Subject: 1.8 kW servo motor for our drive range

We make servo drives and sell complete axes to builders of machine tools and packaging lines. We need an AC servo motor made for us under our name, about 12,000 a year. It is a mid-priced product: cost matters, but a motor that fails in the field costs us more.

The motor must give 1.8 kW at 1500 rpm (11.5 N m continuous), peak at 28.7 N m and reach 3000 rpm. Our drive supplies three phases at 200 V, with 16.7 A continuous and 42 A peak, and computes overload itself. Rated torque has to hold in 40 °C air with no fan or coolant. The motor also feeds slow contouring axes, so it must turn smoothly at creep speed. Rotor inertia must stay below 40 kg cm². No brake.

It replaces motors on existing machines, so these are fixed:
- 180 mm square flange, 114.3 h6 pilot, four 13.5 mm holes on a 200 mm circle for M12 bolts put in from behind
- plain shaft, 35 mm by 76 mm, tip 79 mm ahead of the mounting face, 45 mm shoulder
- upward receptacles for our cables: MIL-DTL-5015 size 22-22 (power, four pins) and 20-29 (feedback, 17 pins)
- feedback of 8192 pulses a turn with index, on 5 V differential lines, with commutation signals at power-up

Belts load the shaft tip with 1176 N radially and 490 N axially. At that load and 1500 rpm the bearings should last 15,000 hours.

Behind the mounting face we have 185 mm. Nothing may pass the flange's outline at the sides or below, and the connectors, with transport caps, may stand 165 mm above the shaft axis. Keep it under 16 kg, since one fitter lifts it.

Coolant and swarf are everywhere. We need IP67 with the cables plugged in, except at the shaft opening. Some users add a 45 × 62 oil seal there, so leave a seat for it. The feedback unit must be replaceable without removing the rotor.

**Design reasoning**

**Torque within 185 mm**

1. **Load cases.** 11.5 N m at 157 rad/s is 1.8 kW. The drive's currents ask for 11.5/16.7 = 0.69 N m/A, and nearly the same at peak.

2. **Eight neodymium poles and twelve tooth coils.** The stack is 45 mm long with a 97 mm bore. Two other layouts lose on length:
   - Ferrite magnets have about a third of the remanence. The stack would grow to about 135 mm and the body from 166 to 256 mm.
   - A distributed winding must span a pole, about 47 mm at slot radius. Its end turns would stand out some 34 mm (half the span plus a bundle of about 10) instead of 12, which makes the body about 210 mm.

   With 97 turns, four coils in parallel and an estimated 0.95 T in the gap, the torque constant is (3/√2) × 2 × 0.866 × 97 × 0.95 × 0.0485 × 0.045 = 0.74 N m/A. That leaves only 7% for end leakage, drag and saturation. At 3000 rpm the motor generates 0.74 × 314/√3 = 134 V between lines.

3. **Smooth turning.** The magnets are 25 mm wide, two cogging periods, and their crowns have a 36 mm radius. Cogging is estimated at no more than 0.5 N m peak to peak.

4. **Wire.** Each coil carries 16.7/4 = 4.2 A in 0.9 mm wire, or 6.6 A/mm². A phase has about 0.10 ohm cold, so the copper loses 3 × 16.7² × 0.10 × 1.4 = 117 W at 120 °C. A 3 mm slot mouth and a 3.2 mm lane between coils let a winding needle in.

**Getting the heat out past the M12 bolts**

5. **An extruded, cross-shaped frame.** Four arms reach the 180 mm square and carry fins on three sides. The corners fall back to a 175 mm barrel, which leaves 12.5 mm from each M12 axis to the metal; a cap screw's head needs 9. A die-cast frame would need draft: 1° a side over 95 mm takes 3.3 mm from a 4.1 mm groove and almost closes it. An extrusion keeps its grooves open and brings the four screw ports with it.

6. **Shrunk stator.** The stack is 0.25 mm larger than its 156 mm seat. A frame 60 K warmer than at assembly loses 156 × 11×10⁻⁶ × 60 = 0.10 mm of that, so 0.15 mm remains. A spring pin guides the stack in and backs up the fit. The uneven section draws the frame ends out of round, so both registers are finished afterwards, true to the stator's bore.

**Belt pull at the shaft tip**

7. **Bearings.** Their centres lie 21.5 and 109 mm behind the face. The rear one carries 1176 × 100.5/87.5 = 1350 N and the front one 2530 N. The front bearing must slide over the 44.9 mm seal land, so it is a 6209, rated about 33 kN. (33/2.53)³ million turns is 24,700 h at 1500 rpm, or about 22,000 h with outward thrust and the spring load added. A 6207, about 26 kN, would give 12,000 h. The rear 6206, about 19.5 kN, gives over 30,000 h.

8. **Thrust goes in at the front.** Locating the rear bearing would send the thrust through bracket, frame and screws. The front one is held between a shaft collar and a circlip, and in the flange between a shimmed lip and a steel retainer. Its outer ring stands 0.3 mm proud, so four M5 screws clamp the ring and not the hub. The rear bearing floats on a wave washer.

9. **Shaft and rotor.** Bending at the 35 mm shoulder is 32 × 1176 × 76/(π × 35³) = 21 MPa, and 14 MPa at the circlip groove. Notch factors of about 2.2 and 5 make that 46 and 70 MPa; C45 stands some 200 MPa in rotating bending. The magnets sit on the flats of a shrunk steel core under 0.3 mm of glass band. At 3000 rpm a 49 g magnet pulls about 214 N, which puts some 21 MPa in the band even without adhesive. Inertia: magnets 8, core with the shaft inside it 17, balance rings 3, the rest 5, together about 33 kg cm².

**Feedback that a fitter can change**

10. **Encoder with its own bearings.** A bare disc on the motor shaft would need its optical gap set in the field. The bought 38 mm unit has a blind hollow shaft, one M4 clamp screw and a spring tether that follows the shaft's end float. Its hub turns freely until clamped, so the commutation signals can be set at any angle, and the tether slots trim 10° each way. A ring-shaped board around it is to drive the differential lines; its driver chips are not in the model yet.

**Keeping coolant out, and earth in**

11. **Seals.** A 2 mm O-ring on each spigot sits in a 1.51 mm gap, a 24% squeeze. The 1 mm nitrile gaskets go down to 0.8 mm. The frame screws lie outside the O-rings, the retainer screws have O-rings of their own, and the threads under box, cover and encoder receptacle are blind.

12. **Earth.** Serrated washers bite through the paint at the connector box and set its gasket squeeze. The earth lead has its own M4 screw in the frame.

13. **Leads.** Each 3.5 mm² lead makes a loop in a rubber cup in the frame window, so the power receptacle lifts 50 mm for soldering. The encoder wires have 100 mm to spare for opening the cover.

**How the pieces are made**

- Frame: 6063-T6 extrusion, sawn, bored, tapped and painted.
- Flange, bearing cover, rear bracket, encoder cover, connector box: die-cast A380 with draft, and about 0.6 mm left where they are machined. 12,000 sets a year justify the dies.
- Laminations: 0.5 mm M400-50A from a progressive die, 1.08 million a year.
- End insulators and slot wedges: moulded glass-filled PBT.
- Shaft and rotor core: C45, turned and ground; the core's flats are milled.
- Retainer and balance rings: blanked, then drilled or bored.
- Gaskets: three cut from sheet; the box gasket is moulded in one with its lead cup.
- Bought: bearings, magnets, encoder, receptacles, O-rings and fasteners.

**Order of assembly**

1. Weld the stack, insulate, wind, varnish and bake.
2. Pin and heat the frame, drop the stator in from the front, let it cool, mask the winding and finish both ends.
3. Fit connector box, leads and power receptacle, then the rear bracket.
4. Build and balance the rotor. Put the front bearing and retainer into the flange, press that group on the shaft, and add circlip and bearing cover.
5. Guide the rotor in on a fixture against the magnets' pull and tighten the flange.
6. Fit the encoder, hold the rotor with direct current, turn the hub to the signal edge and clamp it. Add board and cover.

For service, four M4 screws free the encoder cover. With its plug pulled, the encoder, 53 mm across its feet, comes out through the board's 54 mm hole; the rotor stays in.

**Check against the brief**

- 11.5 and 28.7 N m at 16.7 and 42 A: to be tested. The peak margin is thin, so a field calculation with saturation must confirm or lengthen the stack before tooling.
- 1500 and 3000 rpm on 200 V: to be tested; at 42 A and 3000 rpm the need is estimated at 178 V.
- Rated torque in 40 °C air without a fan: to be tested, after a heat balance that includes iron loss.
- Smooth creep: to be tested.
- Inertia: met by calculation, about 33 of 40 kg cm².
- Shaft load and 15,000 h: met by calculation, about 22,000 h at the front bearing. Grease life at running temperature is still to be worked out.
- Flange, pilot, shaft, bolt access and receptacles: met; 180 mm square, 114.3 mm pilot, 13.5 mm holes on 200 mm, 35 × 76 mm shaft, tip at 79 mm, sizes 22-22 and 20-29. The 44.9 mm shoulder is within h11 for 45 mm.
- Envelope: met; 180 mm square, 165.8 of 185 mm behind the face, 146 of 165 mm above the axis with the cap on.
- Mass under 16 kg: estimated at 14 kg, to be weighed.
- IP67 except at the shaft: not met at the bearing cover, elsewhere to be tested. Only the bearing's own seals close the shaft opening. An added oil seal helps, but the joint round the bearing cover has no seal of its own. Before release, a ring of liquid flange sealant inside the four screws, whose heads let water past, must close that joint, which is still dry in the model below, and a motor with an oil seal fitted must pass immersion. The sealant costs curing time, and scraping when the bearing is changed.
- Oil seal seat: met, 62 mm bore.
- Feedback signals: open until the board has its line drivers and the switching for U, V and W; then to be tested with the drive.
- Feedback unit replaceable with the rotor in: met, but the new one must be phased electrically.
- No brake: met.
- Middle price: not costed; quotes for dies, magnets and encoder are needed.
- Buyer's name: label fitted, its print still to be drawn.

Three more points remain. Finishing the frame with the stator inside means masking every winding. Nothing metal limits the gasket squeeze under the encoder cover and its receptacle, so tightening torque matters there until metal stops 0.8 mm high are added at the screws, as they must be. The motor has no thermal switch and relies on the drive, whose overload settings must come from the heat test.

design.py (build123d, millimetres) builds the pieces and their assembly, and ends with product, the parts list, where each made piece names the folder of its shop programs. Its other words: bodies: what moves as one, the first standing still; joins: how the copies of a body hold; joints: a tree, each at 0 in the pose drawn; cables: drawn only; order: each copy with the way it comes from, and how far; show: about six seconds of the product at work; stands: false if it is held, hung or bolted down; mounted: what a wall, door or bench holds; yearly: how many are made in a year; spec: the ratings, loads, sizes and flows of such a product; drives: what moves each axis; tools: tool points with their payload. Part 1 of 2:

FILE: design.py
"""AC servo motor: 1.8 kW, 200 V, 1500 rpm, 180 mm flange, with an optical incremental encoder.

Round pieces are built along the shaft: Z points to the rear, Y up. A depth is measured from the mounting face.
"""
from math import acos, asin, atan, cos, degrees, dist, radians, sin, sqrt, tan

from build123d import *


# Mounting face
SIDE, CORNER_R, FLANGE_T = 180, 30, 18
HALF = SIDE / 2
MOUNT_R, MOUNT_D = 100, 13.5  # for M12 bolts
PILOT_R, PILOT_H = 114.3 / 2, 3.2  # 114.3 h6 register
RELIEF_IN, RELIEF_OUT, RELIEF_DEEP = 62, 78, 0.6
TIE_R, TIE_ANGLE = 91.5, 30  # M8 screws that hold both end castings to the frame
RIM_WALL, RIM_POCKET, MOUNT_BOSS_R, TIE_BOSS_R = 3.5, 14.5, 11, 11.9
TIE_SINK_D, TIE_SINK, TIE_THREAD, WASHER_T = 17, 13, 20, 1.6  # depths
STOCK = 0.6  # left on die castings where they are machined
CLEAR = {3: 3.4, 4: 4.5, 5: 5.5, 8: 9}  # clearance holes
PITCH = {3: 0.5, 4: 0.7, 5: 0.8, 8: 1.25}
TAP_DRILL = {3: 2.5, 4: 3.3, 8: 6.8}
LOCK = {3: (5.6, 1), 4: (7, 1.2), 5: (8.8, 1.6), 8: (12.7, 2)}  # DIN 7980 lock washers: outside, thickness
SERRATED = {3: (6, 0.8), 4: (8, 1)}  # DIN 6798 A washers: outside, height when tight

# Bearing cover
COVER_R, COVER_SEAT_R, COVER_FRONT, COVER_BACK = 52.7, 53.5, -2, 7  # face and screw heads stand 1 behind the shaft's shoulder
COVER_STEP_R, SEAL_R, SEAL_DEEP, COVER_HOLE_R = 38.5, 31, 8, 23  # seat for a 45 x 62 oil seal, left empty
LIP_R, COVER_END = 37, 9.5
POCKET_IN, POCKET_OUT, POCKET_DEEP, POCKET_RIB, POCKET_BOSS = 40.7, 49.7, 4.5, 7, 18
EJECTOR_D, EJECTOR_H, EJECTOR_ANGLE = 4.5, 0.2, 19  # the pad of an ejector pin in each pocket
RETAINER_SCREW_R, RETAINER_SINK_D, RETAINER_SINK = 47, 9.5, 4.6  # depth
GLAND_R, GLAND_DEEP, GLAND_CORD = 3.7, 2, 1.5  # an O-ring seals each retainer screw

# Bearings: bore, outside, width
FRONT_BEARING, FRONT_BEARING_AT = (45, 85, 19), 12  # 6209
REAR_BEARING, REAR_BEARING_AT = (30, 62, 16), 101  # 6206
SHIM_T, WAVE_ROOM, RETAINER_T, RETAINER_R, RETAINER_BORE_R = 0.2, 2.5, 5, 53, 38
FRONT_SEAT_R, REAR_SEAT_R = FRONT_BEARING[1] / 2 + 0.01, REAR_BEARING[1] / 2 + 0.015  # H7
NIP = 0.3  # the outer ring stands proud of the hub, so the retainer's screws clamp it
LIP_AT, COLLAR_AT = FRONT_BEARING_AT - SHIM_T, FRONT_BEARING_AT + FRONT_BEARING[2]
HUB_END = COLLAR_AT - NIP
DOWEL_D, DOWEL_L, DOWEL_DEEP = 3, 12, 7.5  # two spring pins centre, clock and hold the retainer until its screws are in

# Frame
FRAME_END, BARREL_R, FIN_ROOT_R, SIDE_ARM, TOP_ARM = 113, 87.5, 85, 54.5, 57
FRAME_L = FRAME_END - FLANGE_T
FINS, FIN_T = (0, 6.5, 13.5, 21, 28.5, 36.5, 44.5, 53.3), 2.4
BOSS_FROM, BOSS_GROOVE = 36, 1.6  # the fins over a screw port are joined
PAD, PAD_GROOVE, PAD_GROOVE_DEEP, BAND = 26.5, 30.5, 6, 47.5
RIB_PITCH, RIB_DEEP = 1.5, 0.4
STATOR_R, STOP_R, RAW_BORE_R = 78, 76.7, 76  # the stator's seat, the bore behind its shoulder, and the bore as extruded
FRONT_BORE_R, REAR_BORE_R = 78.5, 77  # registers of the end castings, finished true to the stator once it is shrunk in
WINDOW_W, WINDOW_FROM, WINDOW_TO, WINDOW_CORNER = 24, 72, 106, 5.5  # holds the spare loops of the leads
SPIGOT_L, SPIGOT_PLAY, GROOVE_AT, GROOVE_W, GROOVE_DEEP, CORD = 6, 0.04, 1.6, 2.7, 1.5, 2
REGISTER_PLAY = 0.01  # on the radius, H7/h6: the two spigots keep the bearings in line
FRONT_SPIGOT_R, REAR_SPIGOT_R = FRONT_BORE_R - REGISTER_PLAY, REAR_BORE_R - REGISTER_PLAY

# Stator: twelve teeth; u runs out along a tooth and v across it
TEETH, SHEETS, SHEET_T, STACK_AT, STATOR_TIGHT = 12, 90, 0.5, 48, 0.125
KEY_AT, KEY_D, KEY_L, KEYWAY_W, KEYWAY_DEEP = 64, 4, 14, 4.3, 2.5  # spring pin that guides the stator into the hot frame and keys it
BORE_R, TOOTH_W, SHOE_AT, SLOT_FLOOR, SLOT_MOUTH, SHOE_T, SLOT_R = 48.5, 14, 51.5, 68.5, 3, 1.5, 0.5
PEG_R, PEG_D, WELD_NOTCH_D = 73.5, 3, 3
LINER_T, LINER_LIP, LINER_R, LINER_OVER = 0.25, 3.5, 0.3, 3  # 3.3 of creepage from wire to core at each slot's end
INSULATOR_T, INSULATOR_R, TOOTH_CAP, CHEEK_T, CHEEK_W, CHEEK_H = 2.2, 75.5, LINER_OVER + 0.5, 1.4, 13.6, 9.5
COIL_IN, COIL_OUT, COIL_END_IN, COIL_END_OUT = 52.3, 67.9, 8.7, 12  # the end turns build up toward the yoke
NEEDLE_LANE, BLADE_T = 3.2, 1.3  # left between two coils for a winding needle of 2.2; the wedge's blade stands in it
STACK = SHEETS * SHEET_T
STACK_END, SLOT_ANGLE, COIL_V = STACK_AT + STACK, 180 / TEETH, TOOTH_W / 2 + LINER_T + 0.05

# Rotor
SHAFT_OUT, SHAFT_R, SHOULDER_AT, SHAFT_FILLET, CENTRE_HOLE_D = 79, 35 / 2, -3, 1.2, 6.7
SEAL_LAND_R, COLLAR_R, CORE_SEAT_R, REAR_COLLAR_R, NECK_R, STUB_R = 22.45, 28, 25, 18.5, 10, 5
CLIP_T, CLIP_GROOVE_W, CLIP_GROOVE_R = 1.75, 1.85, 42.5 / 2  # DIN 471 for 45
NECK_END, SHAFT_END, END_THREAD, UNDERCUT_W, UNDERCUT = 124, 138, 10, 2, 0.3
BEARING_TIGHT, CORE_TIGHT = 0.005, 0.03  # on the radius
POLES, CORE_FLAT, CORE_R, MAGNET_R, BAND_T = 8, 41, 44, 47.5, 0.3
MAGNET_W, CROWN_R = 25, 36  # two cogging periods wide, and crowned against cogging
RING_T, RING_R = 3, 45  # balance rings

# Rear bracket, from its joint with the frame
COVER_SEAT, COVER_SEAT_OUT, PLATFORM, PLATFORM_R = 8, 70, 11.5, 45
PLATE_T, PLATE_PROUD, TURRET_R, TURRET_END = 6, 1.3, 9, 18.5  # the turrets shroud the heads of the frame screws
TURRET_BORE_R, TURRET_FLOOR = 7.5, 8
NECK_HOLE_R = 10.5
HUB_START, SEAT_FLOOR = REAR_BEARING_AT - FRAME_END - 1, REAR_BEARING_AT + REAR_BEARING[2] + WAVE_ROOM - FRAME_END
SHIELD_SCREW_AT, BRACKET_THREAD = (0, 51), 7.5

# Encoder cover, from its mouth
GASKET_T, GASKET_SET = 1, 0.8  # free and squeezed
HOOD_AT = FRAME_END + COVER_SEAT + GASKET_SET
HOOD_L, HOOD_R, HOOD_WALL, HOOD_RIM_R, HOOD_RIM_T, HOOD_PILOT_L, HOOD_PLAY = 44, 47.6, 3.2, 56, 4, 3.5, 0.08
HOOD_SCREW_R, HOOD_EAR_R, HOOD_FINS, HOOD_FIN_PITCH = 54.5, 6.5, 10, 6
TOWER_W, TOWER_TOP, TOWER_L, TOWER_WALL = 43, 65, 43, 3.2
RAIL_X, RAIL_DEEP, RAIL_THREAD = 11.8, 8.2, 6  # two rails keep the receptacle's screw holes blind

# Encoder: a size 15 unit that rides on the shaft in its own bearings; a spring tether keeps it from turning
BASE_AT = FRAME_END + PLATFORM
ENCODER_R, ENCODER_FROM, ENCODER_TO, ENCODER_BORE_R, OUTLET_AT, OUTLET_R = 19, 3, 25, 7, 22, 20  # from the platform
TETHER_T, TETHER_LIFT, TETHER_IN, TETHER_OUT, BASE_SCREW_R, BASE_SWING = 0.3, 1.5, 12, 17.5, 23, 10  # slots on the 46 circle
HUB_FROM, HUB_FLOOR, HUB_TO, ENCODER_CAP_TIGHT = 2, 2.5, 22.5, 0.2
BOARD_R, BOARD_HOLE_R, BOARD_T, BOARD_SCREW_D = 41, 27, 1.6, 3.2
POST_R, POST_H, POST_AF, POST_THREAD = 37, 8, 5.5, 6  # M3 spacers
BOARD_AT = BASE_AT + POST_H
SOCKET_Y, SOCKET_H, PLUG_OUT, WAYS, WAY_PITCH = 33.5, 6.6, 2, 8, 2  # JST PH

# Connectors. MIL-DTL-5015 box receptacles of the sealed class E: flange, hole spacing, thread, rear barrel
POWER, POWER_AT = (41.3, 31.75, 34.9, 32), 89  # MS3102E22, 1 3/8-18 UNEF
SIGNAL, SIGNAL_AT = (38.1, 29.4, 31.75, 29), 145  # MS3102E20, 1 1/4-18 UNEF
SHELL_T, SHELL_H, BARREL_L, CUP_L, BARREL_PLAY, PIN_AT = 3, 19, 8, 5, 0.5, 5
BOX_W, BOX_FRONT, BOX_REAR, BOX_KNEE, BOX_H, BOX_TOP, BOX_WALL, BOX_CORNER = 51.5, 31, 24.5, 10.5, 24.5, 41.5, 3, 2.5
BOX_CHANNEL, BOX_WELL_R, BOX_BAY, BOX_THREAD = 10.7, 16.8, 20, 7.5
EARTH_X, EARTH_AT, EARTH_TURN, EARTH_THREAD, LUG_T, LUG_REACH = 7, 66, -40, 8.5, 0.8, 11
GROMMET_WALL, GROMMET_FLOOR, GROMMET_PROUD, GROMMET_PLAY = 1.2, 1, 0.7, 0.3
SLEEVE_L, SLEEVE_T, POWER_PIN_D = 6, 0.4, 3.6
CAP_WALL, CAP_LIFT, CAP_CROWN, CAP_TIGHT = 1.5, 1, 6.1, 0.6  # wall and grip
LABEL_W, LABEL_L, LABEL_T, LABEL_AT = 36, 25, 0.2, 39


def polar(r, angle):
    return r * cos(radians(angle)), r * sin(radians(angle))


def turned(points, angle):
    """Corners (x, y, ...) turned about the origin."""
    c, s = polar(1, angle)
    return [(x * c - y * s, x * s + y * c, *rest) for x, y, *rest in points]


def circle_of(r, count, start=0):
    return [polar(r, start + 360 * k / count) for k in range(count)]


def square_of(spacing):
    return [(x * spacing / 2, y * spacing / 2) for x, y in ((1, 1), (-1, 1), (-1, -1), (1, -1))]


def blended(corners):
    """Each corner (x, y) or (x, y, radius) of a closed outline as one point, or as the start, middle and end of its arc."""
    out = []
    for before, (x, y, *radius), after in zip(corners[-1:] + corners[:-1], corners, corners[1:] + corners[:1]):
        here = Vector(x, y)
        if not radius:
            out.append([(x, y)])
            continue
        a, b = ((Vector(*other[:2]) - here).normalized() for other in (before, after))
        half = acos(a.dot(b)) / 2
        leg, rise = radius[0] / tan(half), radius[0] / sin(half) - radius[0]
        out.append([(p.X, p.Y) for p in (here + a * leg, here + (a + b).normalized() * rise, here + b * leg)])
    return out


def outline(corners, plane=Plane.XY):
    """A sketch through corners (x, y) or (x, y, radius)."""
    spots = blended(corners)
    with BuildSketch(plane) as sketch:
        with BuildLine():
            add([Edge.make_three_point_arc(*spot) for spot in spots if len(spot) == 3]
                + [Edge.make_line(a[-1], b[0]) for a, b in zip(spots, spots[1:] + spots[:1]) if dist(a[-1], b[0]) > 1e-6])
        make_face()
    return sketch.sketch


def section(corners):
    """A half section (radius, z), to be revolved about Z."""
    return outline(corners, Plane.XZ)


def ring(inner, outer, start, end):
    return section([(inner, start), (outer, start), (outer, end), (inner, end)])


def tapped(d, thread, drilled):
    """Half section of a blind tapped hole that goes down from z = 0."""
    core = TAP_DRILL[d] / 2
    return section([(0, 0), (d / 2, 0), (d / 2, -thread), (core, -thread), (core, -drilled), (0, -drilled - core * tan(radians(20)))])


def tapped_hole(d, thread):
    with BuildPart() as hole:
        revolve(tapped(d, thread, thread + 2 * PITCH[d]), Axis.Z)
    return hole.part


def drilled_hole(d, depth):
    """A blind hole with the drill's point, down from z = 0."""
    with BuildPart() as hole:
        revolve(section([(0, 0), (d / 2, 0), (d / 2, -depth), (0, -depth - d / 2 * tan(radians(31)))]), Axis.Z)
    return hole.part


def core_pin(r, length, taper=3):
    """The room that a drafted pin leaves in a casting, up from z = 0."""
    with BuildPart() as pin:
        revolve(section([(0, 0), (r, 0), (r - length * tan(radians(taper)), length, 0.8), (0, length)]), Axis.Z)
    return pin.part


def upright(y, z, x=0):
    """A plane on top of the motor, with its normal up and its y to the front."""
    return Plane((x, y, z), x_dir=(1, 0, 0), z_dir=(0, 1, 0))


MOUNT_HOLES, TIES, RETAINER_SCREWS = circle_of(MOUNT_R, 4, 45), circle_of(TIE_R, 4, TIE_ANGLE), circle_of(RETAINER_SCREW_R, 4, 45)
DOWELS = circle_of(RETAINER_SCREW_R, 2)
HOOD_SCREWS, BASE_SCREWS, POSTS = circle_of(HOOD_SCREW_R, 4, 45), circle_of(BASE_SCREW_R, 2), circle_of(POST_R, 4, 45)
PEGS, WELD_NOTCHES = circle_of(PEG_R, 2, 30) + circle_of(PEG_R, 2, -30), circle_of(STATOR_R + 0.5, 2, 60) + circle_of(STATOR_R + 0.5, 2, -60)
POWER_PINS, SIGNAL_PINS = square_of(2 * PIN_AT), circle_of(9.5, 12, 15) + circle_of(4.2, 5, 90)


# ---------------------------------------------------------------- housing


def spigot(r, face, way):
    """Half section of what is turned off round a spigot with an O-ring groove; it stands on z = face and points along way."""
    steps = [(r, 0), (r, GROOVE_AT), (r - GROOVE_DEEP, GROOVE_AT), (r - GROOVE_DEEP, GROOVE_AT + GROOVE_W), (r, GROOVE_AT + GROOVE_W),
             (r, SPIGOT_L - 0.6), (r - 0.6, SPIGOT_L), (r - 8, SPIGOT_L), (r - 8, SPIGOT_L + 1), (SIDE, SPIGOT_L + 1), (SIDE, 0)]
    return section([(x, face + way * z) for x, z in steps])


def flange_casting():
    s, rear = STOCK, FLANGE_T + STOCK
    with BuildPart() as casting:
        with BuildSketch(Plane.XY.offset(-s)):
            RectangleRounded(SIDE, SIDE, CORNER_R)
        extrude(amount=rear + s, taper=1.2)
        fillet(casting.edges().group_by(Axis.Z)[-1], 2.5)
        revolve(ring(0, RELIEF_OUT + 2, -s, rear), Axis.Z, mode=Mode.SUBTRACT)
        # Relief, pilot, web, bearing hub and spigot
        revolve(section([(RELIEF_OUT + 2.5, -s), (RELIEF_OUT + 0.3, -s), (RELIEF_OUT - 0.3, RELIEF_DEEP), (RELIEF_IN + 0.3, RELIEF_DEEP), (RELIEF_IN - 0.3, -s),
                         (PILOT_R + s + 0.2, -s, 0.8), (PILOT_R + s, -PILOT_H - s), (30, -PILOT_H - s), (30, HUB_END + s), (47.6, HUB_END + s, 1), (48.4, 12, 2),
                         (57.5, 12, 3), (58, 7, 2), (74.3, 5, 2), (74.8, rear + SPIGOT_L), (FRONT_BORE_R + s, rear + SPIGOT_L), (FRONT_BORE_R + s + 0.2, rear, 0.8),
                         (RELIEF_OUT + 2.5, rear)]), Axis.Z)
        with BuildPart(mode=Mode.PRIVATE) as rib:
            extrude(outline([(-2.2, 4), (2.2, 4), (1.5, 21, 1), (-1.5, 21, 1)], Plane.YZ.offset(44)), amount=32, dir=(1, 0, 0))
        with PolarLocations(0, 8):
            add(rib.part)
        for r, spots in ((5.5, RETAINER_SCREWS), (3.8, DOWELS)):
            with Locations(*[(x, y, 10) for x, y in spots]):
                Cone(r + 0.7, r, HUB_END + s - 10, align=(Align.CENTER, Align.CENTER, Align.MIN))
        revolve(section([(0, -5), (COVER_SEAT_R - s + 0.05, -5), (COVER_SEAT_R - s - 0.4, COVER_BACK - s, 0.8), (LIP_R - s, COVER_BACK - s), (LIP_R - s - 0.3, LIP_AT + s),
                         (FRONT_SEAT_R - s - 0.4, LIP_AT + s, 0.8), (FRONT_SEAT_R - s + 0.2, HUB_END + 1), (0, HUB_END + 1)]), Axis.Z, mode=Mode.SUBTRACT)
        # Pockets that core the rim out from behind
        with BuildSketch(Plane.XY.offset(rear), mode=Mode.PRIVATE) as pocket:
            RectangleRounded(SIDE - 2 * RIM_WALL, SIDE - 2 * RIM_WALL, CORNER_R - RIM_WALL)
            Circle(FRONT_BORE_R + 1.8, mode=Mode.SUBTRACT)
            for r, angle, boss in ((MOUNT_R + 1.5, 45, MOUNT_BOSS_R), (TIE_R, TIE_ANGLE, TIE_BOSS_R)):
                with PolarLocations(r, 4, angle):
                    Circle(boss, mode=Mode.SUBTRACT)
                fillet(pocket.vertices(Select.LAST), 1.8)
        with BuildPart(mode=Mode.PRIVATE) as core:
            extrude(pocket.sketch.faces()[0], amount=-RIM_POCKET)
            draft(core.faces().filter_by(Plane.XY, reverse=True), Plane.XY.offset(rear), -2.5)
            fillet(core.edges().group_by(Axis.Z)[0], 0.8)
        with PolarLocations(0, 4):
            add(core.part, mode=Mode.SUBTRACT)
        with Locations(*[(x, y, COVER_BACK - s - 0.5) for x, y in RETAINER_SCREWS]):
            add(core_pin(CLEAR[5] / 2 - 0.3, 13), mode=Mode.SUBTRACT)
            Cylinder(GLAND_R, s + 0.5 + GLAND_DEEP, align=(Align.CENTER, Align.CENTER, Align.MIN), mode=Mode.SUBTRACT)
        with Locations(*[Location((x, y, HUB_END + s), (180, 0, 0)) for x, y in RETAINER_SCREWS]):
            add(core_pin(CLEAR[5] / 2 - 0.3, 10), mode=Mode.SUBTRACT)
        with Locations(*[(x, y, -s) for x, y in MOUNT_HOLES]):
            Cone(MOUNT_D / 2 - 1, MOUNT_D / 2 - 0.3, rear + s, align=(Align.CENTER, Align.CENTER, Align.MIN), mode=Mode.SUBTRACT)
        with Locations(*[(x, y, -s) for x, y in TIES]):
            add(core_pin(TIE_SINK_D / 2 - 0.3, TIE_SINK + s - 0.3, 1.5), mode=Mode.SUBTRACT)
            add(core_pin(CLEAR[8] / 2, rear - 1, 1.5), mode=Mode.SUBTRACT)
    return casting.part


def make_flange():
    with BuildPart() as flange:
        add(flange_casting())
        revolve(section([(SIDE, 0), (PILOT_R, 0), (PILOT_R, 0.5 - PILOT_H), (PILOT_R - 0.5, -PILOT_H), (COVER_SEAT_R + 0.5, -PILOT_H), (COVER_SEAT_R, 0.5 - PILOT_H),
                         (COVER_SEAT_R, COVER_BACK), (LIP_R + 0.5, COVER_BACK), (LIP_R, COVER_BACK + 0.5), (LIP_R, LIP_AT), (FRONT_SEAT_R, LIP_AT),
                         (FRONT_SEAT_R, HUB_END - 0.6), (FRONT_SEAT_R + 0.6, HUB_END), (60, HUB_END), (60, HUB_END + 2), (0, HUB_END + 2), (0, -5), (SIDE, -5)]),
                Axis.Z, mode=Mode.SUBTRACT)
        revolve(spigot(FRONT_SPIGOT_R, FLANGE_T, 1), Axis.Z, mode=Mode.SUBTRACT)
        with Locations(*MOUNT_HOLES):
            Hole(MOUNT_D / 2)
        with Locations(*RETAINER_SCREWS):
            Hole(CLEAR[5] / 2)
        with Locations(*[(x, y, HUB_END) for x, y in DOWELS]):
            add(drilled_hole(DOWEL_D, DOWEL_DEEP), mode=Mode.SUBTRACT)
        with Locations(*TIES):
            Hole(CLEAR[8] / 2)
            Cylinder(TIE_SINK_D / 2, 2 * TIE_SINK, mode=Mode.SUBTRACT)
    return flange.part


def bearing_cover_casting():
    s = STOCK
    with BuildPart() as casting:
        revolve(section([(COVER_STEP_R + 0.2, COVER_FRONT, 0.6), (COVER_R - 0.2, COVER_FRONT, 0.8), (COVER_R + 0.1, COVER_BACK + s), (LIP_R + s + 0.2, COVER_BACK + s, 0.8),
                         (LIP_R + s, COVER_END + s), (COVER_HOLE_R - s - 0.2, COVER_END + s), (COVER_HOLE_R - s, SEAL_DEEP - s), (SEAL_R - s - 0.4, SEAL_DEEP - s, 0.8),
                         (SEAL_R - s, 0), (COVER_STEP_R - 0.3, 0, 0.8)]), Axis.Z)
        with BuildSketch(Plane.XY.offset(COVER_FRONT), mode=Mode.PRIVATE) as pockets:
            Circle(POCKET_OUT)
            Circle(POCKET_IN, mode=Mode.SUBTRACT)
            for angle, width in ((0, POCKET_RIB), (90, POCKET_RIB), (45, POCKET_BOSS), (135, POCKET_BOSS)):
                Rectangle(2 * COVER_R, width, rotation=angle, mode=Mode.SUBTRACT)
            fillet(pockets.vertices(), 2)
        with BuildPart(mode=Mode.PRIVATE) as cores:
            extrude(pockets.sketch, amount=POCKET_DEEP, taper=6)
            fillet(cores.edges().group_by(Axis.Z)[-1], 1.2)
        add(cores.part, mode=Mode.SUBTRACT)
        with Locations(*[(x, y, COVER_FRONT + POCKET_DEEP) for way in (1, -1) for x, y in circle_of((POCKET_IN + POCKET_OUT) / 2, 4, way * EJECTOR_ANGLE)]):
            Cone(EJECTOR_D / 2 - EJECTOR_H, EJECTOR_D / 2, EJECTOR_H, align=(Align.CENTER, Align.CENTER, Align.MAX))
        with Locations(*[(x, y, COVER_FRONT) for x, y in RETAINER_SCREWS]):
            add(core_pin(RETAINER_SINK_D / 2 - 0.3, RETAINER_SINK - COVER_FRONT - s), mode=Mode.SUBTRACT)
    return casting.part


def make_bearing_cover():
    r = LIP_R - SPIGOT_PLAY
    with BuildPart() as cover:
        add(bearing_cover_casting())
        revolve(section([(0, -1), (SEAL_R + 1, -1), (SEAL_R + 1, 0), (SEAL_R, 1), (SEAL_R, SEAL_DEEP), (COVER_HOLE_R, SEAL_DEEP), (COVER_HOLE_R, COVER_END),
                         (r - 0.5, COVER_END), (r, COVER_END - 0.5), (r, COVER_BACK), (COVER_R + 1, COVER_BACK), (COVER_R + 1, COVER_END + 1), (0, COVER_END + 1)]),
                Axis.Z, mode=Mode.SUBTRACT)
        with Locations(*RETAINER_SCREWS):
            Hole(CLEAR[5] / 2)
        with Locations(*[(x, y, RETAINER_SINK) for x, y in RETAINER_SCREWS]):
            Cylinder(RETAINER_SINK_D / 2, 10, align=(Align.CENTER, Align.CENTER, Align.MAX), mode=Mode.SUBTRACT)
    return cover.part


def ribbed(start, end):
    """Fine ribs between two points of an outline that runs anticlockwise."""
    a, b = Vector(*start), Vector(*end)
    count = 2 * round((b - a).length / RIB_PITCH)
    inward = Vector(a.Y - b.Y, b.X - a.X).normalized() * RIB_DEEP
    return [(p.X, p.Y) for p in (a + (b - a) * k / count + inward * (k % 2) for k in range(count + 1))]


def finned_side():
    """The tips and grooves of a side that faces +x."""
    fins, corners = sorted({way * y for y in FINS for way in (1, -1)}), []
    for low, high in zip(fins, fins[1:]):
        a, b = low + FIN_T / 2, high - FIN_T / 2
        if low > BOSS_FROM:
            corners += [(HALF, a, 1), *ribbed((HALF - BOSS_GROOVE, a), (HALF - BOSS_GROOVE, b)), (HALF, b, 1)]
        else:
            corners += [(HALF, a, 1), *[(sqrt(FIN_ROOT_R**2 - y**2), y, 1.2) for y in (a + 0.2, b - 0.2)], (HALF, b, 1)]
    return corners


def plain_side(stock):
    """The pad for box and label between two grooves and two ribbed bands, as if it faced +x."""
    floor = HALF - PAD_GROOVE_DEEP
    groove = lambda a, b: [(HALF + stock * (a == PAD), a, 0.6), (floor, a, 1.2), (floor, b, 1.2), (HALF + stock * (b == -PAD), b, 0.6)]
    return [*ribbed((HALF, -BAND), (HALF, -PAD_GROOVE - 1)), *groove(-PAD_GROOVE, -PAD), *groove(PAD, PAD_GROOVE), *ribbed((HALF, PAD_GROOVE + 1), (HALF, BAND))]


def frame_outline(pad_stock=0):
    corners, sweep = [], degrees(acos(TOP_ARM / BARREL_R) - asin(SIDE_ARM / BARREL_R))
    count = 2 * round(radians(sweep) * BARREL_R / RIB_PITCH)
    for angle, arm in ((0, SIDE_ARM), (90, TOP_ARM), (180, SIDE_ARM), (270, TOP_ARM)):
        side = plain_side(pad_stock) if angle == 90 else finned_side()
        root, start = sqrt(BARREL_R**2 - arm**2), degrees(asin(arm / BARREL_R))
        barrel = [polar(BARREL_R - RIB_DEEP * (k % 2), start + sweep * k / count) for k in range(2, count - 1)]
        corners += turned([(root, -arm, 1), *ribbed((root + 1.5, -arm), (HALF - 2, -arm)), (HALF, -arm, 1), *side,
                           (HALF, arm, 1), *ribbed((HALF - 2, arm), (root + 1.5, arm)), (root, arm, 1), *barrel], angle)
    return corners


BOX_SCREWS = [(x, POWER_AT - y) for x, y in square_of(POWER[1])]


def make_frame():
    shoulder = STACK_END - FLANGE_T
    with BuildPart() as frame:
        with BuildSketch():
            add(outline(frame_outline()))
            with Locations(*TIES):
                Circle(TAP_DRILL[8] / 2, mode=Mode.SUBTRACT)
        extrude(amount=FRAME_L)
        revolve(section([(0, 0), (FRONT_BORE_R + 0.6, 0), (FRONT_BORE_R, 1.2), (FRONT_BORE_R, SPIGOT_L), (STATOR_R, SPIGOT_L + 1), (STATOR_R, shoulder), (STOP_R, shoulder),
                         (STOP_R, FRAME_L - SPIGOT_L), (REAR_BORE_R, FRAME_L - SPIGOT_L), (REAR_BORE_R, FRAME_L - 1.2), (REAR_BORE_R + 0.6, FRAME_L), (0, FRAME_L)]), Axis.Z, mode=Mode.SUBTRACT)
        with Locations(*[(x, y, z) for x, y in TIES for z in (0, FRAME_L)]):
            Cylinder(8 / 2, 2 * TIE_THREAD, mode=Mode.SUBTRACT)
        with BuildSketch(upright(HALF, (WINDOW_FROM + WINDOW_TO) / 2 - FLANGE_T)):
            RectangleRounded(WINDOW_W, WINDOW_TO - WINDOW_FROM, WINDOW_CORNER)
        extrude(amount=RAW_BORE_R - HALF - 2, mode=Mode.SUBTRACT)
        with Locations(*[upright(HALF, z - FLANGE_T, x) for x, z in BOX_SCREWS]):
            add(tapped_hole(3, BOX_THREAD), mode=Mode.SUBTRACT)
        with Locations(upright(HALF, EARTH_AT - FLANGE_T, EARTH_X)):
            add(tapped_hole(4, EARTH_THREAD), mode=Mode.SUBTRACT)
        with Locations(upright(HALF, KEY_AT - FLANGE_T)):
            Cylinder(KEY_D / 2, KEY_L, align=(Align.CENTER, Align.CENTER, Align.MAX), mode=Mode.SUBTRACT)
    return frame.part


def bracket_casting():
    s = STOCK
    with BuildPart() as casting:
        with BuildSketch(Plane.XY.offset(-s)) as plate:
            Circle(BARREL_R)
            RectangleRounded(SIDE, 2 * (SIDE_ARM + PLATE_PROUD), 2)
            RectangleRounded(2 * TOP_ARM, SIDE, 2)
            fillet(plate.vertices().filter_by(lambda v: dist((v.X, v.Y), (0, 0)) < BARREL_R + 0.1), 3)
        extrude(amount=PLATE_T + s, taper=2)
        fillet(casting.edges().group_by(Axis.Z)[-1], 1)
        revolve(ring(0, REAR_BORE_R + 2, -s, PLATE_T), Axis.Z, mode=Mode.SUBTRACT)
        # Spigot, web, bearing hub and the seats of encoder and cover
        revolve(section([(REAR_BORE_R + 2.5, -s), (REAR_BORE_R + s + 0.2, -s, 0.8), (REAR_BORE_R + s, -SPIGOT_L - s), (72.2, -SPIGOT_L - s), (71.7, 0.5, 1.5), (66, 0.5, 1),
                         (64.5, 2, 1), (44.5, 2, 1), (40, 6.5, 1), (36.6, 6.5, 1.5), (35.8, HUB_START - s, 1), (0, HUB_START - s), (0, PLATFORM + s),
                         (PLATFORM_R + s, PLATFORM + s), (PLATFORM_R + s + 0.2, COVER_SEAT + s, 0.8), (COVER_SEAT_OUT, COVER_SEAT + s),
                         (COVER_SEAT_OUT + 0.5, PLATE_T, 1), (REAR_BORE_R + 2.5, PLATE_T)]), Axis.Z)
        with BuildPart(mode=Mode.PRIVATE) as rib:
            extrude(outline([(-2, 7), (2, 7), (1.5, -2.5, 1), (-1.5, -2.5, 1)], Plane.YZ.offset(33)), amount=35, dir=(1, 0, 0))
            extrude(outline([(-1.9, 3), (1.9, 3), (1.4, -2, 1), (-1.4, -2, 1)], Plane.YZ.offset(67)), amount=7, dir=(1, 0, 0))
        with PolarLocations(0, 8, 22.5):
            add(rib.part)
        with BuildPart(mode=Mode.PRIVATE) as turret:
            revolve(section([(0, 1), (TURRET_R + 0.4, 1), (TURRET_R, TURRET_END, 0.8), (TURRET_BORE_R, TURRET_END), (TURRET_BORE_R - 0.3, TURRET_FLOOR, 0.8), (0, TURRET_FLOOR)]), Axis.Z)
        with Locations(*TIES):
            add(turret.part)
        for r, spots, length in ((3.8, HOOD_SCREWS, 11.5), (3, [SHIELD_SCREW_AT], 11), (2.8, POSTS, 6.5)):
            with Locations(*[(x, y, 7.5) for x, y in spots]):
                Cone(r, r + 0.4, length, align=(Align.CENTER, Align.CENTER, Align.MAX))
        revolve(section([(0, HUB_START - 1), (REAR_SEAT_R - s + 0.2, HUB_START - 1), (REAR_SEAT_R - s - 0.4, SEAT_FLOOR - s, 0.8), (NECK_HOLE_R - s - 0.4, SEAT_FLOOR - s),
                         (NECK_HOLE_R - s + 0.1, PLATFORM + 1), (0, PLATFORM + 1)]), Axis.Z, mode=Mode.SUBTRACT)
    return casting.part


def make_rear_bracket():
    platform = PLATFORM_R - HOOD_PLAY
    with BuildPart() as bracket:
        add(bracket_casting())
        revolve(section([(0, HUB_START - 1), (38, HUB_START - 1), (38, HUB_START), (REAR_SEAT_R + 0.6, HUB_START), (REAR_SEAT_R, HUB_START + 0.6), (REAR_SEAT_R, SEAT_FLOOR),
                         (NECK_HOLE_R, SEAT_FLOOR), (NECK_HOLE_R, PLATFORM), (platform - 0.5, PLATFORM),
                         (platform, PLATFORM - 0.5), (platform, COVER_SEAT), (REAR_BORE_R, COVER_SEAT), (REAR_BORE_R, PLATFORM + 1), (0, PLATFORM + 1)]), Axis.Z, mode=Mode.SUBTRACT)
        revolve(spigot(REAR_SPIGOT_R, 0, -1), Axis.Z, mode=Mode.SUBTRACT)
        with Locations(*TIES):
            Hole(CLEAR[8] / 2)
        for d, spots, z in ((4, HOOD_SCREWS, COVER_SEAT), (3, BASE_SCREWS + POSTS, PLATFORM), (3, [SHIELD_SCREW_AT], COVER_SEAT)):
            with Locations(*[(x, y, z) for x, y in spots]):
                add(tapped_hole(d, BRACKET_THREAD), mode=Mode.SUBTRACT)
    return bracket.part


def hood_rim(z, top):
    with BuildSketch(Plane.XY.offset(z)) as rim:
        Circle(HOOD_RIM_R)
        with Locations(*HOOD_SCREWS):
            Circle(HOOD_EAR_R)
        with Locations((0, top / 2)):
            Rectangle(TOWER_W, top)
        fillet(rim.vertices().filter_by(lambda v: abs(v.Y) > 20), 2)
    return rim.sketch


def tower_room(floor):
    wide, roof, rail = TOWER_W / 2 - TOWER_WALL, TOWER_TOP - TOWER_WALL - 0.8, TOWER_TOP - RAIL_DEEP
    half = [(wide, floor, 2), (wide, rail, 2), (RAIL_X, rail, 1.5), (RAIL_X, roof, 2)]
    return half + [(-x, y, r) for x, y, r in half[::-1]]


def hood_casting():
    s, inner, end = STOCK, HOOD_R - HOOD_WALL, HOOD_L - HOOD_WALL
    with BuildPart() as casting:
        extrude(hood_rim(-s, TOWER_TOP + 1.1), amount=HOOD_RIM_T + s, taper=2)
        revolve(section([(0, 1), (HOOD_R + 2, 1), (HOOD_R + 2, HOOD_RIM_T), (HOOD_R, HOOD_RIM_T, 1.5), (HOOD_R - 0.6, HOOD_L - 3, 3), (30, HOOD_L, 30), (0, HOOD_L)]), Axis.Z)
        with BuildSketch(Plane.XY.offset(1)):
            with Locations((0, TOWER_TOP + 0.9 - 16)):
                RectangleRounded(TOWER_W - 0.6, 32, 2)
        extrude(amount=TOWER_L - 1, taper=0.8)
        with BuildPart(mode=Mode.PRIVATE) as fins:
            for k in range(HOOD_FINS):
                y = (k - (HOOD_FINS - 1) / 2) * HOOD_FIN_PITCH
                extrude(outline([(y - 1.45, 3), (y + 1.45, 3), (y + 0.85, HOOD_L - 6, 0.6), (y - 0.85, HOOD_L - 6, 0.6)], Plane.YZ), amount=HOOD_RIM_R, both=True)
            Cone(HOOD_RIM_R - 0.5, HOOD_RIM_R - 1.5, HOOD_L, align=(Align.CENTER, Align.CENTER, Align.MIN), mode=Mode.INTERSECT)
        add(fins.part)
        revolve(section([(0, -1), (inner + 0.1, -1), (inner - 0.7, end - 2.6, 1.5), (29, end, 30), (0, end)]), Axis.Z, mode=Mode.SUBTRACT)
        with BuildPart(mode=Mode.PRIVATE) as room:
            with BuildSketch(Plane.XY.offset(-1)):
                add(outline(tower_room(30)))
            extrude(amount=end - 0.2, taper=1.2)
        add(room.part, mode=Mode.SUBTRACT)
    return casting.part


def make_encoder_cover():
    pad = upright(TOWER_TOP, SIGNAL_AT - HOOD_AT)
    with BuildPart() as cover:
        add(hood_casting())
        revolve(section([(0, -1), (HALF, -1), (HALF, 0), (PLATFORM_R + 0.4, 0), (PLATFORM_R, 0.4), (PLATFORM_R, HOOD_PILOT_L), (0, HOOD_PILOT_L)]), Axis.Z, mode=Mode.SUBTRACT)
        with Locations(*HOOD_SCREWS):
            Hole(CLEAR[4] / 2)
        with Locations(pad):
            Box(2 * TOWER_W, 2 * TOWER_L, 3, align=(Align.CENTER, Align.CENTER, Align.MIN), mode=Mode.SUBTRACT)
            Cylinder(SIGNAL[3] / 2 + BARREL_PLAY, BARREL_L + CUP_L, align=(Align.CENTER, Align.CENTER, Align.MAX), mode=Mode.SUBTRACT)
            with Locations(*square_of(SIGNAL[1])):
                add(tapped_hole(3, RAIL_THREAD), mode=Mode.SUBTRACT)
    return cover.part


def box_section(z, half_w, front, rear, r=BOX_CORNER):
    return outline([(half_w, front, r), (-half_w, front, r), (-half_w, -rear, r), (half_w, -rear, r)], Plane.XY.offset(z))


def box_casting():
    """Stands on z = 0, with the receptacle's centre at the origin and the front toward +y."""
    s, w, half, top, ceiling = STOCK, BOX_WALL, BOX_W / 2, BOX_TOP / 2, BOX_H - BOX_WALL
    with BuildPart() as casting:
        loft([box_section(-s, half, BOX_FRONT, BOX_REAR), box_section(BOX_KNEE, half - 0.3, BOX_FRONT - 0.3, BOX_REAR - 0.3),
              box_section(BOX_H + s, top - 0.2, top - 0.4, top - 0.1)], ruled=True)
        # Two crossed channels, a well for the receptacle and a bay leave four pillars, whose feet seal on the gasket all round each screw's washer
        loft([box_section(-s, BOX_CHANNEL + 0.5, BOX_FRONT - w, BOX_REAR - w, 1.5), box_section(BOX_KNEE - 1, BOX_CHANNEL + 0.2, BOX_FRONT - w - 0.5, BOX_REAR - w - 0.5, 1.5),
              box_section(ceiling, BOX_CHANNEL - 0.2, top - 1.5, top - 2.3, 1.5)], ruled=True, mode=Mode.SUBTRACT)
        loft([box_section(-s, half - w, BOX_CHANNEL + 0.5, BOX_CHANNEL + 0.5, 1.5), box_section(BOX_KNEE - 0.5, half - w - 0.5, BOX_CHANNEL + 0.2, BOX_CHANNEL + 0.2, 1.5),
              box_section(ceiling, top - 2, BOX_CHANNEL - 0.2, BOX_CHANNEL - 0.2, 1.5)], ruled=True, mode=Mode.SUBTRACT)
        with Locations((0, 0, -s)):
            Cone(BOX_WELL_R + 0.7, BOX_WELL_R, ceiling + s, align=(Align.CENTER, Align.CENTER, Align.MIN), mode=Mode.SUBTRACT)
        extrude(box_section(-s, half - w, BOX_FRONT - w - 0.4, -BOX_BAY - 0.8, 1.5), amount=BOX_KNEE, dir=(0, 0, 1), taper=3, mode=Mode.SUBTRACT)
        with Locations(*[(x, y, -s) for x, y in square_of(POWER[1])]):
            add(core_pin(CLEAR[3] / 2 + 0.6, 17), mode=Mode.SUBTRACT)
        with Locations((0, 0, ceiling)):
            Cone(POWER[3] / 2 - 0.2, POWER[3] / 2 + 0.1, w + s, align=(Align.CENTER, Align.CENTER, Align.MIN), mode=Mode.SUBTRACT)
    return casting.part


def make_connector_box():
    with BuildPart() as box:
        add(box_casting())
        Box(2 * BOX_W, 2 * BOX_W, BOX_H, align=(Align.CENTER, Align.CENTER, Align.MIN), mode=Mode.INTERSECT)
        Hole(POWER[3] / 2 + BARREL_PLAY)
        with Locations(*square_of(POWER[1])):
            Hole(CLEAR[3] / 2)
    return box.part


def make_retainer():
    with BuildPart() as plate:
        with BuildSketch():
            Circle(RETAINER_R)
            Circle(RETAINER_BORE_R, mode=Mode.SUBTRACT)
        extrude(amount=RETAINER_T)
        with Locations(*RETAINER_SCREWS):
            Hole(5 / 2)
        with Locations(*DOWELS):
            Hole(DOWEL_D / 2)
    return plate.part


# ---------------------------------------------------------------- gaskets, caps and label


def make_power_gasket():
    """Its corners make room for the washers that earth the box and limit the squeeze."""
    flange, spacing, _, barrel = POWER
    room = SERRATED[3][0] + 0.1
    with BuildPart() as gasket:
        with BuildSketch():
            Rectangle(flange, flange)
            Circle(barrel / 2 + 0.2, mode=Mode.SUBTRACT)
            with Locations(*square_of(spacing + room)):
                RectangleRounded(2 * room, 2 * room, room / 2, mode=Mode.SUBTRACT)
        extrude(amount=GASKET_T)
    return gasket.part


def make_signal_gasket():
    flange, spacing, _, barrel = SIGNAL
    with BuildPart() as gasket:
        with BuildSketch():
            RectangleRounded(flange + 1, flange + 1, 3)
            Circle(barrel / 2 + BARREL_PLAY, mode=Mode.SUBTRACT)
            with Locations(*square_of(spacing)):
                Circle(CLEAR[3] / 2, mode=Mode.SUBTRACT)
        extrude(amount=GASKET_T)
    return gasket.part


GASKET_TOP = HALF + (GASKET_T + GASKET_SET) / 2


def grommet(wall=0.0, floor=0.0):
    """The plug that fills the window, or with wall and floor the room in it. It stands on the stack, and behind the stack it reaches into the bore."""
    step = GASKET_TOP - STATOR_R - GROMMET_PLAY - floor
    with BuildPart() as plug:
        with BuildSketch():
            with Locations((0, POWER_AT - (WINDOW_FROM + WINDOW_TO) / 2)):
                RectangleRounded(WINDOW_W - 0.2 - 2 * wall, WINDOW_TO - WINDOW_FROM - 0.2 - 2 * wall, WINDOW_CORNER - wall)
        extrude(amount=GASKET_TOP - RAW_BORE_R + 3, taper=0.5)
        with Locations((0, POWER_AT - STACK_END - GROMMET_PLAY - wall, step)):
            Box(BOX_W, BOX_W, BOX_H, align=(Align.CENTER, Align.MIN, Align.MIN), mode=Mode.SUBTRACT)
        with BuildSketch(Plane.XZ):
            with Locations((0, GASKET_TOP)):
                Circle(STOP_R - GROMMET_PROUD)
        extrude(amount=BOX_W, both=True, mode=Mode.SUBTRACT)
    return plug.part


def make_box_gasket():
    """Lies upside down. Its collar covers every edge of window and stack that a lead passes. The earth lug has an opening,
    and so have the washers that earth the box and limit the squeeze."""
    with BuildPart() as gasket:
        with BuildSketch():
            add(box_section(0, BOX_W / 2, BOX_FRONT, BOX_REAR))
            add(box_section(0, EARTH_X + SERRATED[4][0] / 2 + 0.4, BOX_FRONT - BOX_WALL - 0.5, EARTH_AT + 5.5 - POWER_AT, 2), mode=Mode.SUBTRACT)
            with Locations(*square_of(POWER[1])):
                Circle(SERRATED[3][0] / 2 + 0.2, mode=Mode.SUBTRACT)
        extrude(amount=GASKET_T)
        add(grommet())
        add(grommet(GROMMET_WALL, GROMMET_FLOOR), mode=Mode.SUBTRACT)
    return gasket.part


def make_cover_gasket():
    with BuildPart() as gasket:
        with BuildSketch():
            add(hood_rim(0, TOWER_TOP))
            Circle(PLATFORM_R + 0.3, mode=Mode.SUBTRACT)
            add(outline(tower_room(0)), mode=Mode.SUBTRACT)
            with Locations(*HOOD_SCREWS):
                Circle(CLEAR[4] / 2, mode=Mode.SUBTRACT)
        extrude(amount=GASKET_T)
    return gasket.part


def dust_cap(thread):
    r, h, w = thread / 2 - CAP_TIGHT, SHELL_H - CAP_LIFT, CAP_WALL
    with BuildPart() as cap:
        revolve(section([(r + CAP_TIGHT + 0.3, 0), (r + w + 0.35, 0), (r + w + 0.15, h + w + 1.8, 5.5), (2.5, h + CAP_CROWN + w, 10), (0, h + CAP_CROWN + w), (0, h + CAP_CROWN),
                         (2.3, h + CAP_CROWN, 8.5), (r - 0.05, h + 2.1, 4), (r + 0.15, 1.5)]), Axis.Z)
    return cap.part


def make_power_cap():
    return dust_cap(POWER[2])


def make_signal_cap():
    return dust_cap(SIGNAL[2])


def make_label():
    with BuildPart() as label:
        with BuildSketch():
            RectangleRounded(LABEL_W, LABEL_L, 1)
        extrude(amount=LABEL_T)
    return label.part


# ---------------------------------------------------------------- stator

SHOE_TIP = (BORE_R + SHOE_T, SLOT_MOUTH / 2)
SHOE_ROOT, SLOT_CORNER = [(s, -t) for s, t in turned([(SHOE_AT, TOOTH_W / 2), (SLOT_FLOOR, TOOTH_W / 2)], -SLOT_ANGLE)]
SLOT_PEAK = (SLOT_FLOOR / cos(radians(SLOT_ANGLE)), 0)


def both_sides(half):
    return half + [(s, -t, *r) for s, t, *r in half[::-1] if t]


def slot_corners():
    return both_sides([(BORE_R - 1, SLOT_MOUTH / 2), (*SHOE_TIP, 0.3), (*SHOE_ROOT, SLOT_R), (*SLOT_CORNER, SLOT_R), (*SLOT_PEAK, SLOT_R)])


def make_lamination():
    slot = outline(slot_corners())
    with BuildPart() as sheet:
        with BuildSketch():
            Circle(STATOR_R + STATOR_TIGHT)
            Circle(BORE_R, mode=Mode.SUBTRACT)
            with PolarLocations(0, TEETH, SLOT_ANGLE):
                add(slot, mode=Mode.SUBTRACT)
            with Locations(*PEGS):
                Circle(PEG_D / 2, mode=Mode.SUBTRACT)
            with Locations(*WELD_NOTCHES):
                Circle(WELD_NOTCH_D / 2, mode=Mode.SUBTRACT)
            with Locations((0, STATOR_R)):
                RectangleRounded(KEYWAY_W, 2 * KEYWAY_DEEP, 0.4, mode=Mode.SUBTRACT)
        extrude(amount=SHEET_T)
    return sheet.part


def liner_line(inset):
    """Corners of a line that follows the slot's wall from lip to lip, inset from it."""
    lip = Vector(*SHOE_ROOT) + (Vector(*SHOE_TIP) - Vector(*SHOE_ROOT)).normalized() * LINER_LIP
    wall = [Vector(*p) for p in both_sides([(lip.X, lip.Y), SHOE_ROOT, SLOT_CORNER, SLOT_PEAK])]
    normals = [Vector(b.Y - a.Y, a.X - b.X).normalized() for a, b in zip(wall, wall[1:])]
    shifted = [p + (m + n) * (inset / (1 + m.dot(n))) for p, m, n in zip(wall, normals[:1] + normals, normals + normals[-1:])]
    return [(p.X, p.Y) for p in shifted]


def make_slot_liner():
    sides = [[line[0], *[(*p, r) for p in line[1:-1]], line[-1]] for line, r in ((liner_line(0), LINER_R + LINER_T), (liner_line(LINER_T), LINER_R))]
    with BuildPart() as liner:
        extrude(outline(sides[0] + sides[1][::-1]), amount=STACK + 2 * LINER_OVER, dir=(0, 0, 1))
    return liner.part


WEDGE_T, WEDGE_W, WEDGE_L, WEDGE_END = 0.9, 10.4, STACK + 8, 68
LIP_TIP, LIP_ROOT = liner_line(LINER_T)[:2]
WEDGE_FOOT = (WEDGE_W / 2 - LIP_TIP[1]) * (LIP_ROOT[0] - LIP_TIP[0]) / (LIP_ROOT[1] - LIP_TIP[1])
WEDGE_AT = LIP_TIP[0] + WEDGE_FOOT


def make_slot_wedge():
    """Lies on the liner's lips and closes the slot's mouth. Its blade, which stands along z in the needle's lane, parts the two coils."""
    with BuildPart() as wedge:
        with BuildSketch(Plane.XY.offset(-WEDGE_FOOT)):
            Rectangle(2 * LIP_TIP[1], WEDGE_L - 1)
        with BuildSketch():
            Rectangle(WEDGE_W, WEDGE_L)
        loft()
        with BuildSketch():
            Rectangle(WEDGE_W, WEDGE_L)
        extrude(amount=WEDGE_T, taper=3)
        with BuildSketch(Plane.XY.offset(WEDGE_T)):
            Rectangle(BLADE_T, WEDGE_L - 0.4)
        extrude(amount=WEDGE_END - WEDGE_AT - WEDGE_T, taper=0.6)
    return wedge.part


def make_end_insulator():
    wall, half = SLOT_FLOOR + 0.1, TOOTH_W / 2 - 0.1  # the liners run on past both
    with BuildPart() as insulator:
        with BuildSketch():
            Circle(INSULATOR_R)
            RegularPolygon(wall + 1, TEETH, major_radius=False, rotation=SLOT_ANGLE, mode=Mode.SUBTRACT)
        extrude(amount=INSULATOR_T)
        with BuildPart(mode=Mode.PRIVATE) as cheek:
            with BuildSketch():
                RegularPolygon(wall + CHEEK_T + 0.1, TEETH, major_radius=False, rotation=SLOT_ANGLE)
            extrude(amount=CHEEK_H, taper=1)
            with BuildSketch():
                RegularPolygon(wall, TEETH, major_radius=False, rotation=SLOT_ANGLE)
            extrude(amount=CHEEK_H, taper=-1, mode=Mode.SUBTRACT)
        add(cheek.part)
        with BuildPart(mode=Mode.PRIVATE) as tooth:
            extrude(outline([(-half, 0), (half, 0), (half, TOOTH_CAP, 1), (-half, TOOTH_CAP, 1)], Plane.YZ.offset(COIL_IN - 0.5)), amount=wall - COIL_IN + 1, dir=(1, 0, 0))
            with BuildSketch():
                with Locations((COIL_IN - 0.05 - CHEEK_T / 2, 0)):
                    Rectangle(CHEEK_T, CHEEK_W)
            extrude(amount=CHEEK_H, taper=1)
        with PolarLocations(0, TEETH):
            add(tooth.part)
        with Locations(*PEGS):
            Cone(PEG_D / 2 - 0.25, PEG_D / 2 - 0.08, 2.5, align=(Align.CENTER, Align.CENTER, Align.MAX))
    return insulator.part


COIL_SLOPE = (COIL_END_OUT - COIL_END_IN) / (COIL_OUT - COIL_IN)


def coil_end(u):
    """How far the end turns stand out of the stack."""
    return COIL_END_IN + (u - COIL_IN) * COIL_SLOPE


def make_coil():
    """97 turns of one 0.9 mm wire, needle-wound round the tooth that lies along +x: copper fills 39% of the slot."""
    width = lambda u: 2 * (u * tan(radians(SLOT_ANGLE)) - NEEDLE_LANE / 2 / cos(radians(SLOT_ANGLE)))
    with BuildPart() as coil:
        for u, r in ((COIL_IN, 5.5), (COIL_OUT, 8.5)):
            with BuildSketch(Plane.YZ.offset(u)):
                RectangleRounded(width(u), STACK + 2 * coil_end(u), r)
        loft()
        with BuildSketch(Plane.YZ):
            RectangleRounded(2 * COIL_V, STACK + 2 * TOOTH_CAP, 0.8)
        extrude(amount=STATOR_R, mode=Mode.SUBTRACT)
    return coil.part


SPLICE_L, SPLICE_W, SPLICE_H = 16, 7, 4.5
SPLICE_COIL, SPLICE_U, SPLICE_V = 240, 56.5, -5


def make_star_splice():
    with BuildPart() as splice:
        with BuildSketch(Plane.XZ):
            with Locations((0, SPLICE_H / 2)):
                SlotOverall(SPLICE_W, SPLICE_H)
        extrude(amount=SPLICE_L / 2, both=True)
    return splice.part

# ---------------------------------------------------------------- rotor

CORE_AT, CORE_END = STACK_AT - RING_T, STACK_END + RING_T
REAR_BEARING_END, CLIP_AT = REAR_BEARING_AT + REAR_BEARING[2], FRONT_BEARING_AT - CLIP_GROOVE_W
FRONT_JOURNAL_R, REAR_JOURNAL_R = FRONT_BEARING[0] / 2 + BEARING_TIGHT, REAR_BEARING[0] / 2 + BEARING_TIGHT
CORE_JOURNAL_R, STUB_JOURNAL_R = CORE_SEAT_R + CORE_TIGHT, STUB_R - 0.01
# Grooves: radius, from, to. The first is the circlip's, the others let the grinding wheel run out
SHAFT_GROOVES = [(CLIP_GROOVE_R, CLIP_AT, FRONT_BEARING_AT), (FRONT_JOURNAL_R - UNDERCUT, COLLAR_AT - UNDERCUT_W, COLLAR_AT),
                 (CORE_JOURNAL_R - UNDERCUT, CORE_AT, CORE_AT + UNDERCUT_W), (REAR_JOURNAL_R - UNDERCUT, REAR_BEARING_AT, REAR_BEARING_AT + UNDERCUT_W),
                 (STUB_JOURNAL_R - UNDERCUT, NECK_END, NECK_END + UNDERCUT_W)]


def shaft_front(stock=0):
    """From the tip to the collar, with stock on the faces that are ground."""
    end, land, seat = SHAFT_R + stock, SEAL_LAND_R + stock, FRONT_JOURNAL_R + stock
    return [(SHAFT_R - 1, -SHAFT_OUT), (end, 1 + stock - SHAFT_OUT), (end, SHOULDER_AT, SHAFT_FILLET), (SEAL_LAND_R - 1, SHOULDER_AT), (land, SHOULDER_AT + 1 + stock),
            (land, CLIP_AT + 0.5), (seat, CLIP_AT + 1), (seat, COLLAR_AT), (COLLAR_R - 0.5, COLLAR_AT), (COLLAR_R, COLLAR_AT + 0.5)]


def shaft_rear(stock=0):
    """From the encoder's end to the collar."""
    corners = []
    for r, left, start, end in ((STUB_JOURNAL_R, stock, SHAFT_END, NECK_END), (NECK_R, 0, NECK_END, REAR_BEARING_END + 0.5), (REAR_JOURNAL_R, stock, REAR_BEARING_END + 0.5, REAR_BEARING_AT),
                                (REAR_COLLAR_R, 0, REAR_BEARING_AT, CORE_END + 1), (CORE_JOURNAL_R, stock, CORE_END + 1, CORE_AT)):
        corners += [(r - 0.5, start), (r + left, start - 0.5 - left), (r + left, end)]
    return corners + [(COLLAR_R - 0.5, CORE_AT), (COLLAR_R, CORE_AT - 0.5)]


CENTRE_DRILL_D, CENTRE_DEEP, END_CENTRE_D = 3.15, 7, 5.5  # 60 degree centres


def make_shaft():
    cone = lambda d, z, way: section([(0, z), (d / 2, z), (0, z + way * d / 2 / tan(radians(30)))])
    pilot = CENTRE_DRILL_D / 2
    with BuildPart() as shaft:
        revolve(section([(0, -SHAFT_OUT), *shaft_front(), *shaft_rear()[::-1], (0, SHAFT_END)]), Axis.Z)
        for r, start, end in SHAFT_GROOVES:
            revolve(ring(r, COLLAR_R + 1, start, end), Axis.Z, mode=Mode.SUBTRACT)
        revolve(cone(CENTRE_HOLE_D, -SHAFT_OUT, 1), Axis.Z, mode=Mode.SUBTRACT)
        revolve(section([(0, -SHAFT_OUT), (pilot, -SHAFT_OUT), (pilot, CENTRE_DEEP - SHAFT_OUT), (0, CENTRE_DEEP - SHAFT_OUT + pilot * tan(radians(20)))]), Axis.Z, mode=Mode.SUBTRACT)
        revolve(cone(END_CENTRE_D, SHAFT_END, -1), Axis.Z, mode=Mode.SUBTRACT)
        with Locations((0, 0, SHAFT_END)):
            add(tapped_hole(4, END_THREAD), mode=Mode.SUBTRACT)
    return shaft.part


def make_rotor_core():
    with BuildPart() as core:
        revolve(section([(CORE_SEAT_R + 0.6, 0), (CORE_R, 0), (CORE_R, STACK), (CORE_SEAT_R + 0.6, STACK), (CORE_SEAT_R, STACK - 0.6), (CORE_SEAT_R, 0.6)]), Axis.Z)
        with BuildSketch():
            RegularPolygon(CORE_FLAT, POLES, major_radius=False, rotation=180 / POLES)
        extrude(amount=STACK, mode=Mode.INTERSECT)
    return core.part


def make_balance_ring():
    with BuildPart() as disc:
        revolve(section([(CORE_SEAT_R + 0.4, 0), (RING_R, 0), (RING_R, RING_T), (CORE_SEAT_R, RING_T), (CORE_SEAT_R, 0.4)]), Axis.Z)
    return disc.part


def make_magnet():
    with BuildPart() as magnet:
        with BuildSketch():
            with Locations((MAGNET_R - CROWN_R, 0)):
                Circle(CROWN_R)
            with Locations((CORE_FLAT, 0)):
                Rectangle(MAGNET_R, MAGNET_W, align=(Align.MIN, Align.CENTER), mode=Mode.INTERSECT)
        extrude(amount=STACK)
    return magnet.part


def round_the_magnets(thickness):
    """A sketch that follows each crown and runs straight from one magnet to the next."""
    edge, centre = degrees(asin(MAGNET_W / 2 / CROWN_R)), MAGNET_R - CROWN_R
    crown = [(centre + x, y) for x, y in (polar(CROWN_R + thickness, a) for a in (-edge, 0, edge))]
    crowns = [turned(crown, 360 * k / POLES) for k in range(POLES)]
    with BuildSketch() as sketch:
        with BuildLine():
            for this, following in zip(crowns, crowns[1:] + crowns[:1]):
                ThreePointArc(*this)
                Line(this[-1], following[0])
        make_face()
    return sketch.sketch


def make_magnet_band():
    with BuildPart() as band:
        extrude(round_the_magnets(BAND_T) - round_the_magnets(0), amount=STACK, dir=(0, 0, 1))
    return band.part


def plain_ring(inner, outer, height):
    with BuildPart() as part:
        revolve(ring(inner, outer, 0, height), Axis.Z)
    return part.part


# ---------------------------------------------------------------- encoder


def make_encoder():
    """The standing part, from the platform. Its tether is a leaf ring, fast to the case at top and bottom, with a slotted foot at each side:
    stiff about the axis, and soft enough along it to follow the shaft's end float and growth."""
    foot, base = BASE_SCREW_R - 3.7, (Align.CENTER, Align.CENTER, Align.MIN)
    with BuildPart() as case:
        revolve(section([(ENCODER_BORE_R, ENCODER_FROM), (ENCODER_R, ENCODER_FROM), (ENCODER_R, ENCODER_TO, 1), (ENCODER_BORE_R, ENCODER_TO)]), Axis.Z)
        with Locations((0, -OUTLET_R, OUTLET_AT)):
            Box(WAYS * WAY_PITCH + 1, 5, 3, align=(Align.CENTER, Align.MIN, Align.CENTER))
        revolve(ring(TETHER_IN, TETHER_OUT, TETHER_LIFT, TETHER_LIFT + TETHER_T), Axis.Z)
        with Locations(*[(x, y, TETHER_LIFT) for x, y in circle_of((TETHER_IN + TETHER_OUT) / 2, 2, 90)]):
            Cylinder(2, ENCODER_FROM - TETHER_LIFT, align=base)
        with BuildPart(mode=Mode.PRIVATE) as ear:
            under = [(TETHER_OUT - 1, TETHER_LIFT), (TETHER_OUT + 0.3, TETHER_LIFT), (foot - 0.4, 0), (BASE_SCREW_R + 3.5, 0)]
            revolve(section(under + [(r + 0.15 * (0 < k < 3), z + TETHER_T) for k, (r, z) in enumerate(under)][::-1]).rotate(Axis.Z, -2 * BASE_SWING), Axis.Z, 4 * BASE_SWING)
            with BuildSketch():
                with BuildLine(mode=Mode.PRIVATE) as swing:
                    CenterArc((0, 0), BASE_SCREW_R, -BASE_SWING, 2 * BASE_SWING)
                SlotArc(swing.edge(), CLEAR[3])
            extrude(amount=TETHER_T, mode=Mode.SUBTRACT)
        with PolarLocations(0, 2):
            add(ear.part)
    return case.part


HUB_SEAT = SHAFT_END + HUB_FLOOR
